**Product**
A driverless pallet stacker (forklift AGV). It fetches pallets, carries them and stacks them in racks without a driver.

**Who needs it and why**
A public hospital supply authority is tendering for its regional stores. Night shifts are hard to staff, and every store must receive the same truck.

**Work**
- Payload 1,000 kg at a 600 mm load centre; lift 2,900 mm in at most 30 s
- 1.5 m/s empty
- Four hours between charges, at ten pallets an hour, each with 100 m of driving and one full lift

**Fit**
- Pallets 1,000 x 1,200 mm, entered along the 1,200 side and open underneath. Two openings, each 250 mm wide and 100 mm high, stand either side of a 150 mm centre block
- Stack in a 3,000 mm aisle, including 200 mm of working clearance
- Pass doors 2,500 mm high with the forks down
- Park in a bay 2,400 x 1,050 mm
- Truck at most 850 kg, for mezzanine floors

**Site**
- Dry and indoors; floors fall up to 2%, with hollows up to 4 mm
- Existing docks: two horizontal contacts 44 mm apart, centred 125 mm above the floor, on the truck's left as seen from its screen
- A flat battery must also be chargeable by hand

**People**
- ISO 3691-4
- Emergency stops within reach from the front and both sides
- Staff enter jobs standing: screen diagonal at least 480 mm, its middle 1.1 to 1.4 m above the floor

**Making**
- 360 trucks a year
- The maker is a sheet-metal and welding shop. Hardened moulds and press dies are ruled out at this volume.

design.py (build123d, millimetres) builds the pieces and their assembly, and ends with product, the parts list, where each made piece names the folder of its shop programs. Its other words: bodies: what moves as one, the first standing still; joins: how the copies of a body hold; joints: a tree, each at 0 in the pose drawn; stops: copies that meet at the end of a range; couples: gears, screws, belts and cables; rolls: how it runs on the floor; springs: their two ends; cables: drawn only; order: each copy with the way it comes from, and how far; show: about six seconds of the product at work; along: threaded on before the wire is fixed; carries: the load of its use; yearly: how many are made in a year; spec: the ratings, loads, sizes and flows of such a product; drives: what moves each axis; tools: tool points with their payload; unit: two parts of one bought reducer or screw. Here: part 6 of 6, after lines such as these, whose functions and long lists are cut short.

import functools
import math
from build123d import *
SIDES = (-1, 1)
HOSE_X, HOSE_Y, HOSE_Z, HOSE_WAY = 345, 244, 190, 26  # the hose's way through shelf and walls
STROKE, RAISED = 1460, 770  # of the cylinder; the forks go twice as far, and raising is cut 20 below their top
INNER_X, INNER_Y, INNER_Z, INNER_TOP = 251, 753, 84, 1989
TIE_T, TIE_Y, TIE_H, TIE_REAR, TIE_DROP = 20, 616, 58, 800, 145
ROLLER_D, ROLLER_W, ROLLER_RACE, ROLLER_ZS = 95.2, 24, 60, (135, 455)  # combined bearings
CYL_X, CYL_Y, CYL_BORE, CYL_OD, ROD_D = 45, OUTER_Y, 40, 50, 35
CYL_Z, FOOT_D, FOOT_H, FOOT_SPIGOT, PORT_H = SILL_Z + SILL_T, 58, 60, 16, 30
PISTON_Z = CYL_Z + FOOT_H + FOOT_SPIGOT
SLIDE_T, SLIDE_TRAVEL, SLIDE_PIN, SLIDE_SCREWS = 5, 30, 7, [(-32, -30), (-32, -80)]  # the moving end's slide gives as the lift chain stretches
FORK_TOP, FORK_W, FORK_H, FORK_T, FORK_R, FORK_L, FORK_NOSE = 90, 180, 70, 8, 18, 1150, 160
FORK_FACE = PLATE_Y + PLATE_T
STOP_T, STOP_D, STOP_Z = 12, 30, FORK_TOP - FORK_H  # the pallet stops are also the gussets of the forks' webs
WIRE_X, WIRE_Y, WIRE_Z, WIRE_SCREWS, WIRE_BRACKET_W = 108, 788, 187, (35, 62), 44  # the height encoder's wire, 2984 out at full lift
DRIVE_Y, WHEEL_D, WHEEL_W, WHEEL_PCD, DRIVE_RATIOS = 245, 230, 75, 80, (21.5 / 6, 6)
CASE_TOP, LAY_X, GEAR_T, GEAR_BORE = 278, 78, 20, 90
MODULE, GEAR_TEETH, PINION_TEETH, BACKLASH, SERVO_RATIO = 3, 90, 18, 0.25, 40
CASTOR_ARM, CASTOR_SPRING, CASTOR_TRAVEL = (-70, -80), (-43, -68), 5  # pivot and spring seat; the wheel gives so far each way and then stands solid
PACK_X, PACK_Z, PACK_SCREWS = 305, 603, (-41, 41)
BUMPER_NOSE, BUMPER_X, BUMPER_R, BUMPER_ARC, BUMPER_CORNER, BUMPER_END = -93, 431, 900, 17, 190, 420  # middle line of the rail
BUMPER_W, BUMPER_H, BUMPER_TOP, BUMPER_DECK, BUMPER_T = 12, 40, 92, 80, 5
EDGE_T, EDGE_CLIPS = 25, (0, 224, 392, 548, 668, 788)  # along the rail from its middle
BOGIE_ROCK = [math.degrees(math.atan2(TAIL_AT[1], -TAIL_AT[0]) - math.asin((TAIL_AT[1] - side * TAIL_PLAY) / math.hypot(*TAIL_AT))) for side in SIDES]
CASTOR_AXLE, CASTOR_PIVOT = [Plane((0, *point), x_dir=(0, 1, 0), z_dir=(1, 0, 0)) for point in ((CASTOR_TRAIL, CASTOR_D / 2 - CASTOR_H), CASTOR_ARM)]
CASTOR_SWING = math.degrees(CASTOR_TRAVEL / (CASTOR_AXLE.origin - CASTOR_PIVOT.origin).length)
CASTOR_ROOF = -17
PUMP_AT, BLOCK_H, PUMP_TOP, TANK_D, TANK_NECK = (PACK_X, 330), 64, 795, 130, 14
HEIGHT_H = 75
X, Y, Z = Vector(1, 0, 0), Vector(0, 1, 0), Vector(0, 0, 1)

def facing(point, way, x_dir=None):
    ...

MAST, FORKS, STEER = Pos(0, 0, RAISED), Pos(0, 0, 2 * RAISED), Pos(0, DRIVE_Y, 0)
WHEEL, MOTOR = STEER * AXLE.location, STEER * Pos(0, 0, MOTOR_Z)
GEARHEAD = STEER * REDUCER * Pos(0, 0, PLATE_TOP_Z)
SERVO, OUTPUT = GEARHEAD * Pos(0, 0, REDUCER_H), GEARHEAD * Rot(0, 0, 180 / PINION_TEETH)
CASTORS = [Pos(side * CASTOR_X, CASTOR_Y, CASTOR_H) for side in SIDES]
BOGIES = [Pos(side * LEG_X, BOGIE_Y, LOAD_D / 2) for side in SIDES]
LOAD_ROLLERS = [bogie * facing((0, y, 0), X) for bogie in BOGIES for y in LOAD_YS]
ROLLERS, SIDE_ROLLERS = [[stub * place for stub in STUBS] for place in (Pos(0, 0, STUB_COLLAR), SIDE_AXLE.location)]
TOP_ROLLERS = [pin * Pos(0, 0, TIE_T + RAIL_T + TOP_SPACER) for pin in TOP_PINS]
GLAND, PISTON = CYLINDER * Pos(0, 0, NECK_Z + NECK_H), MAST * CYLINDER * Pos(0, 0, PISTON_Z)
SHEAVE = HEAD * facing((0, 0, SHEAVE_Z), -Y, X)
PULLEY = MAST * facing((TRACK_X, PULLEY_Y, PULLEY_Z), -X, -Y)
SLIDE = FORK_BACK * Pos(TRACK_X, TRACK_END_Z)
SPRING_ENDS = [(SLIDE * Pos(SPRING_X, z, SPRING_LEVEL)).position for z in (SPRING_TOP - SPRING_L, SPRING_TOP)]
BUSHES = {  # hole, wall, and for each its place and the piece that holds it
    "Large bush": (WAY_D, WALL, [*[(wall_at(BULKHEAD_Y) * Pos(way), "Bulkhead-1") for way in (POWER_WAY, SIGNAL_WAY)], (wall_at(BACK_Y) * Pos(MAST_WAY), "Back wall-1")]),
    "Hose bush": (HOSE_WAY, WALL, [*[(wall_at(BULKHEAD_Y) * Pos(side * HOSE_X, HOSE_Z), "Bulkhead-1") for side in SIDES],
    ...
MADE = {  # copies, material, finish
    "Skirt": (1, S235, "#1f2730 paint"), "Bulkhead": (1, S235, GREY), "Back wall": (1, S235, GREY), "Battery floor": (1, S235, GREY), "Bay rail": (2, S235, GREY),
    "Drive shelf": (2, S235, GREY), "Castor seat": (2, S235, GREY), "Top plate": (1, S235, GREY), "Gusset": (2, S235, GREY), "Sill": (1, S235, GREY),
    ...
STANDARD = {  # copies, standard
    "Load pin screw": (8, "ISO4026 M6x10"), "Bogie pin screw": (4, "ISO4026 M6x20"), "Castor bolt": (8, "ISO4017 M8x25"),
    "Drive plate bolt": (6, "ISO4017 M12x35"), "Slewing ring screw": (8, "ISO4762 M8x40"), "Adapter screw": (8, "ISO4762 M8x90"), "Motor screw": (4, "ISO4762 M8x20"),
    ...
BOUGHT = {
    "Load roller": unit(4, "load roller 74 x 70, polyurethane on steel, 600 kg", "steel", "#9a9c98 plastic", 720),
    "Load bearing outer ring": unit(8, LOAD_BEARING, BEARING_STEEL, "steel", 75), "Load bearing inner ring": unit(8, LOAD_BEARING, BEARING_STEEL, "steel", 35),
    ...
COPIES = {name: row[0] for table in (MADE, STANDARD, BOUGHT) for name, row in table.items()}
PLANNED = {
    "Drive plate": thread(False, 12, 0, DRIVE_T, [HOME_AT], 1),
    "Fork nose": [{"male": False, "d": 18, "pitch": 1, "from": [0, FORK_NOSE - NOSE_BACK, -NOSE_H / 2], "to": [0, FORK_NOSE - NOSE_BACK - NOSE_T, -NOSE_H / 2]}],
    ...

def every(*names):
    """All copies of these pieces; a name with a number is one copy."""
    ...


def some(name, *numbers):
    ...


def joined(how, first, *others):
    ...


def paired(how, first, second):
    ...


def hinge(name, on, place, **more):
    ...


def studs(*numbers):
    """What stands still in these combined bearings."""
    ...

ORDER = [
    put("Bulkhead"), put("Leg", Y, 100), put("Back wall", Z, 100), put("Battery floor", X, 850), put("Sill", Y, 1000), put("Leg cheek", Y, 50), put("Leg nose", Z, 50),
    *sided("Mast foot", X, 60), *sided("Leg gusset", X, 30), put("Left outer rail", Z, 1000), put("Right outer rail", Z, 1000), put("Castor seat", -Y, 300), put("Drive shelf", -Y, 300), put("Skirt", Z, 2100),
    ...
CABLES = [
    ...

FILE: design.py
    {"d": 1, "finish": "steel", "through": [["frame", [WIRE_X, WIRE_Y, CYL_Z + HEIGHT_H], [0, 0, 1]], ["carriage", [WIRE_X, WIRE_Y, WIRE_Z + 2 * RAISED + 2], [0, 0, 1]]]},
]

CHASSIS_WELDS = (
    joined("weld", "Bulkhead", "Skirt", "Leg", "Battery floor", "Bay rail", "Drive shelf", "Castor seat", "Top plate", "Gusset", "Jack pad")
    + joined("weld", "Skirt", "Jack pad", "Scanner shelf", "Bumper ledge")
    + joined("weld", "Skirt", "Back wall", "Battery floor", "Drive shelf", "Castor seat", "Left outer rail", "Right outer rail") + joined("weld", "Top plate", "Gusset", "Dash stay")
    + joined("weld", "Back wall", "Leg", "Battery floor", "Bay rail", "Sill", "Left outer rail", "Right outer rail") + joined("weld", "Sill", "Leg")
    + joined("weld", "Leg-1", "Leg cheek-1", "Leg cheek-2", "Mast foot-1", "Leg gusset-1") + joined("weld", "Leg-2", "Leg cheek-3", "Leg cheek-4", "Mast foot-2", "Leg gusset-2")
    + joined("weld", "Mast foot-1", "Left outer rail", "Leg gusset-1") + joined("weld", "Mast foot-2", "Right outer rail", "Leg gusset-2")
    + joined("weld", "Leg nose-1", "Leg cheek-1", "Leg cheek-2") + joined("weld", "Leg nose-2", "Leg cheek-3", "Leg cheek-4")
    + joined("weld", "Middle tie", "Left outer rail", "Right outer rail") + joined("weld", "Top tie", "Tie cheek")
    + joined("weld", "Left outer rail", "Tie cheek-1") + joined("weld", "Right outer rail", "Tie cheek-2"))
MAST_WELDS = (
    joined("weld", "Crown", "Left inner rail", "Right inner rail", "Rail rib", "Head cheek", "Pulley lug") + joined("weld", "Head base", "Head cheek", "Rod cup")
    + joined("weld", "Head cheek-1", "Chain keeper") + joined("weld", "Head cheek-2", "Chain keeper")
    + joined("weld", "Left inner rail", "Rail rib-1", "Low tie", "Stub axle-1") + joined("weld", "Right inner rail", "Rail rib-2", "Low tie", "Stub axle-2"))
CARRIAGE_WELDS = (
    joined("weld", "Fork plate", "Carriage cheek", "Chain lug", "Fork", "Pallet stop") + paired("weld", "Fork", "Fork conduit") + paired("weld", "Fork", "Fork nose")
    + paired("weld", "Fork", "Nose cheek") + paired("weld", "Fork nose", "Nose cheek")
    + joined("weld", "Fork-1", "Pallet stop-1", "Pallet stop-2") + joined("weld", "Fork-2", "Pallet stop-3", "Pallet stop-4")
    + joined("weld", "Carriage cheek-1", "Stub axle-3", "Stub axle-4") + joined("weld", "Carriage cheek-2", "Stub axle-5", "Stub axle-6"))
OTHER_WELDS = (
    joined("weld", "Cylinder tube", "Cylinder foot", "Cylinder neck") + joined("weld", "Bumper deck", "Bumper rail", "Bumper tab")
    + joined("weld", "Screen face", "Screen rim", "Screen sill", "Screen foot") + joined("weld", "Screen back", "Screen rim", "Screen sill") + joined("weld", "Screen rim", "Screen foot", "Lamp pad"))

product = {
    "name": "Autonomous pallet stacker (forklift AGV), 1000 kg",
    "yearly": 360,
    "pieces": {
        **{name: {"folder": name.lower().replace(" ", "_"), "material": material, "finish": finish, **({"threads": PLANNED[name]} if name in PLANNED else {})}
           for name, (_, material, finish) in MADE.items()},
        **{name: {"bought": standard} for name, (_, standard) in STANDARD.items()},
        **{name: entry for name, (_, entry) in BOUGHT.items()},
    },
    "bodies": {
        "frame": every("Skirt"),
        "steering": every("Slewing inner ring", "Ring gear", "Home mark", "Motor adapter", "Adapter screw", "Gear case", "Large taper cup", "Small taper cup", "Wheel shaft seal",
                          "Traction stator", "Motor screw", "Brake body", "Brake screw", "Encoder body", "Encoder screw"),
        "traction": every("Wheel shaft", "Large taper cone", "Small taper cone", "Wheel hub", "Tyre", "Wheel nut"),
        "lay shaft": every("Lay shaft"),
        "traction rotor": every("Traction rotor", "Input pinion", "Brake disc", "Encoder hub"),
        "pinion": every("Reducer output", "Pinion key", "Pinion", "Pinion washer", "Pinion screw"),
        "steering rotor": every("Steering rotor", "Reducer input"),
        "mast": every("Crown", "Left inner rail", "Right inner rail", "Rail rib", "Low tie", "Head cheek", "Head base", "Chain keeper", "Rod cup", "Rod screw", "Rod", "Piston", "Piston seal",
                      "Piston guide ring", *studs(1, 2), "Sheave bearing inner ring", "Sheave spacer", "Sheave pin", "Circlip", "Pulley lug", "Pulley sleeve", "Pulley bolt", "Pulley nut"),
        "carriage": every("Fork plate", "Carriage cheek", "Chain lug", "Fork", "Fork conduit", "Conduit sleeve", "Fork nose", "Nose cheek", "Pallet stop", *studs(3, 4, 5, 6),
                          "Pallet sensor", "Sensor front nut", "Sensor back nut", "Wire bracket", "Wire bracket screw", "Junction box", "Junction box screw", "Track slide screw", "Spring post-1",
                          "Track spring", "Lift chain end-2", "Chain anchor-2", "Anchor nut-2", "Anchor lock nut-2", "Anchor jam nut-2", "Anchor split pin-2"),
        "track slide": every("Track slide", "Spring post-2", "Moving track end", "Track end screw", "Cable chain links-2"),
        "sheave": every("Sheave", "Sheave bearing outer ring"),
        "pulley": every("Pulley"),
        **{f"{name.lower()} {k}": [f"{name}-{k}"] for name in ("Mast roller", "Side roller") for k in range(1, 7)},
        **{f"bogie {k}": [copy for name in ("Bogie plate", "Bogie bush", "Load pin", "Load pin screw", "Load roller washer", "Load bearing inner ring")
                          for copy in every(name)[(k - 1) * COPIES[name] // 2:k * COPIES[name] // 2]] for k in (1, 2)},
        **{f"top roller {k}": [f"Top roller-{k}"] for k in (1, 2)},
        **{f"load roller {k}": [f"Load roller-{k}", *some("Load bearing outer ring", 2 * k - 1, 2 * k)] for k in range(1, 5)},
        **{f"castor fork {k}": [f"Castor fork-{k}", f"Castor spring-{k}"] for k in (1, 2)},
        **{f"castor {part} {k}": [f"Castor {part}-{k}"] for part in ("arm", "wheel") for k in (1, 2)},
    },
    "joins": [
        *CHASSIS_WELDS, *MAST_WELDS, *CARRIAGE_WELDS, *OTHER_WELDS,
        *[[f"Load roller-{(k + 1) // 2}", f"Load bearing outer ring-{k}", "press"] for k in range(1, 9)],
        *[[f"Fork conduit-{(k + 1) // 2}", f"Conduit sleeve-{k}", "press"] for k in range(1, 5)],
        *paired("press", "Bogie plate", "Bogie bush"), *joined("press", "Sheave", "Sheave bearing outer ring"),
        *[[f"{name}-{k}", holder, "snap"] for name, row in BUSHES.items() for k, (_, holder) in enumerate(row[2], 1)],
        *joined("glue", "Monitor", "Monitor glass"), *joined("glue", "Bumper rail", "Contact edge"), *joined("glue", "Front cover", "Cover hook"),
        ["Keyboard-1", "Console-1", "rests"], ["Mouse-1", "Console-1", "rests"],
    ],

    "joints": [
        hinge("steering", "frame", STEER, range=[-90, 90]), hinge("traction", "steering", WHEEL),
        hinge("lay shaft", "steering", STEER * Pos(LAY_X, 0)), hinge("traction rotor", "steering", MOTOR),
        hinge("pinion", "frame", GEARHEAD), hinge("steering rotor", "frame", SERVO),
        {"name": "lift", "type": "slide", "on": "frame", "moves": "mast", "at": list(PISTON.position), "axis": [0, 0, 1], "range": [-RAISED, STROKE - RAISED]},
        {"name": "forks", "type": "slide", "on": "mast", "moves": "carriage", "at": [0, INNER_Y, ROLLER_ZS[0] + 2 * RAISED], "axis": [0, 0, 1], "range": [-RAISED, STROKE - RAISED]},
        {"name": "track slide", "type": "slide", "on": "carriage", "moves": "track slide", "at": list((SLIDE * Pos(*SLIDE_SCREWS[0], SLIDE_T / 2)).position), "axis": [0, 0, 1], "range": [0, SLIDE_TRAVEL]},
        hinge("sheave", "mast", SHEAVE), hinge("pulley", "mast", PULLEY),
        *[hinge(f"{name} {k}", "mast" if k < 3 else "carriage", place) for name, places in (("mast roller", ROLLERS), ("side roller", SIDE_ROLLERS)) for k, place in enumerate(places, 1)],
        *[hinge(f"top roller {k}", "frame", place) for k, place in enumerate(TOP_ROLLERS, 1)],
        *[hinge(f"bogie {k}", "frame", facing(place.position, X), range=BOGIE_ROCK) for k, place in enumerate(BOGIES, 1)],
        *[hinge(f"load roller {k}", f"bogie {(k + 1) // 2}", place) for k, place in enumerate(LOAD_ROLLERS, 1)],
        *[hinge(f"castor fork {k}", "frame", place) for k, place in enumerate(CASTORS, 1)],
        *[hinge(f"castor arm {k}", f"castor fork {k}", place * CASTOR_PIVOT.location, range=[-CASTOR_SWING, CASTOR_SWING]) for k, place in enumerate(CASTORS, 1)],
        *[hinge(f"castor wheel {k}", f"castor arm {k}", place * CASTOR_AXLE.location) for k, place in enumerate(CASTORS, 1)],
    ],
    "stops": [
        {"joint": "lift", "at": -RAISED, "between": ["Piston-1", "Cylinder foot-1"]}, {"joint": "lift", "at": STROKE - RAISED, "between": ["Piston-1", "Gland-1"]},
        *[{"joint": "lift", "at": -RAISED, "between": ["Fork plate-1", leg]} for leg in every("Leg")],
        *[{"joint": "track slide", "at": end, "between": ["Track slide-1", "Track slide screw-1"]} for end in (0, SLIDE_TRAVEL)],
        *[{"joint": f"bogie {k}", "at": end, "between": [f"Bogie plate-{2 * k}", f"Leg-{k}"]} for k in (1, 2) for end in BOGIE_ROCK],
        *[{"joint": f"castor arm {k}", "at": side * CASTOR_SWING, "between": [f"Castor arm-{k}", f"Castor fork-{k}"]} for k in (1, 2) for side in SIDES],
    ],
    "springs": [
        {"copy": "Track spring-1", "from": ["carriage", list(SPRING_ENDS[0])], "to": ["track slide", list(SPRING_ENDS[1])]},
        *[{"copy": f"Castor spring-{k}", "from": [f"castor arm {k}", list((place * Pos(0, *CASTOR_SPRING)).position)],
           "to": [f"castor fork {k}", list((place * Pos(0, CASTOR_SPRING[0], CASTOR_ROOF)).position)]} for k, place in enumerate(CASTORS, 1)],
    ],
    "couples": [
        {"follows": "lay shaft", "drive": "traction", "ratio": DRIVE_RATIOS[1], "between": ["Lay shaft-1", "Wheel shaft-1"], "unit": True},
        {"follows": "traction rotor", "drive": "lay shaft", "ratio": -DRIVE_RATIOS[0], "between": ["Input pinion-1", "Lay shaft-1"], "unit": True},
        {"follows": "pinion", "drive": "steering", "ratio": -GEAR_TEETH / PINION_TEETH, "between": ["Pinion-1", "Ring gear-1"]},
        {"follows": "steering rotor", "drive": "pinion", "ratio": SERVO_RATIO, "between": ["Reducer input-1", "Reducer output-1"], "unit": True},
        {"follows": "forks", "drive": "lift", "ratio": 1, "cable": True},  # the lift chain: the forks rise on the inner mast as far as it rises
    ],
    "rolls": {"along": [0, 1, 0], "driven_by": "traction",
              "wheels": [["traction", "Tyre-1"], *[[f"load roller {k}", f"Load roller-{k}"] for k in range(1, 5)], *[[f"castor wheel {k}", f"Castor wheel-{k}"] for k in (1, 2)]]},
    "drives": [
        {"joint": "traction", "by": ["Traction stator-1", "Traction rotor-1"], "rated": 105, "peak": 260, "speed": 750, "brake": True},  # 5.3 N m x 21.5 x 0.92; 1.5 m/s
        {"joint": "steering", "by": ["Steering stator-1", "Steering rotor-1"], "rated": 215, "peak": 300, "speed": 90, "brake": False},  # 1.27 N m x 200 x 0.85; the drive limits the peak for the pinion's key
        {"joint": "lift", "by": ["Cylinder tube-1", "Rod-1"], "rated": 26400, "peak": 28900, "speed": 60, "brake": True},  # 210 and 230 bar on the 40 bore; no brake but the check valve holds it
    ],
    "tools": [{"on": "Fork-1", "at": [0, FORK_FACE + STOP_D + 600, FORK_TOP + 2 * RAISED], "payload_kg": 1000}],
    "carries": [{"on": every("Fork"), "newtons": 9810}],
    "cables": CABLES,
    "order": ORDER,
    "show": [
        {"move": {"lift": -RAISED}, "seconds": 1.2}, {"move": {"traction": -300}, "seconds": 1}, {"move": {"lift": STROKE - RAISED}, "seconds": 1.8},
        {"move": {"traction": 0, "lift": 0}, "seconds": 1}, {"move": {"steering": 90}, "seconds": 0.6}, {"move": {"steering": 0}, "seconds": 0.6},
    ],
    "spec": {"grams": 680000, "volts": 24, "size": [2 * (BUMPER_X + BUMPER_W / 2 + EDGE_T), None, INNER_TOP + TIE_T + RAISED],
             "loads": [{"in": "Cylinder tube-1", "bar": 230}],
             "flows": [{"of": "oil", "bar": 230, "in": [HOSE_X, HOSE_Y, PACK_Z - BLOCK_H / 2 + 25], "out": [CYL_X, CYL_Y, PISTON_Z + 20], "bore": 6}]},
}
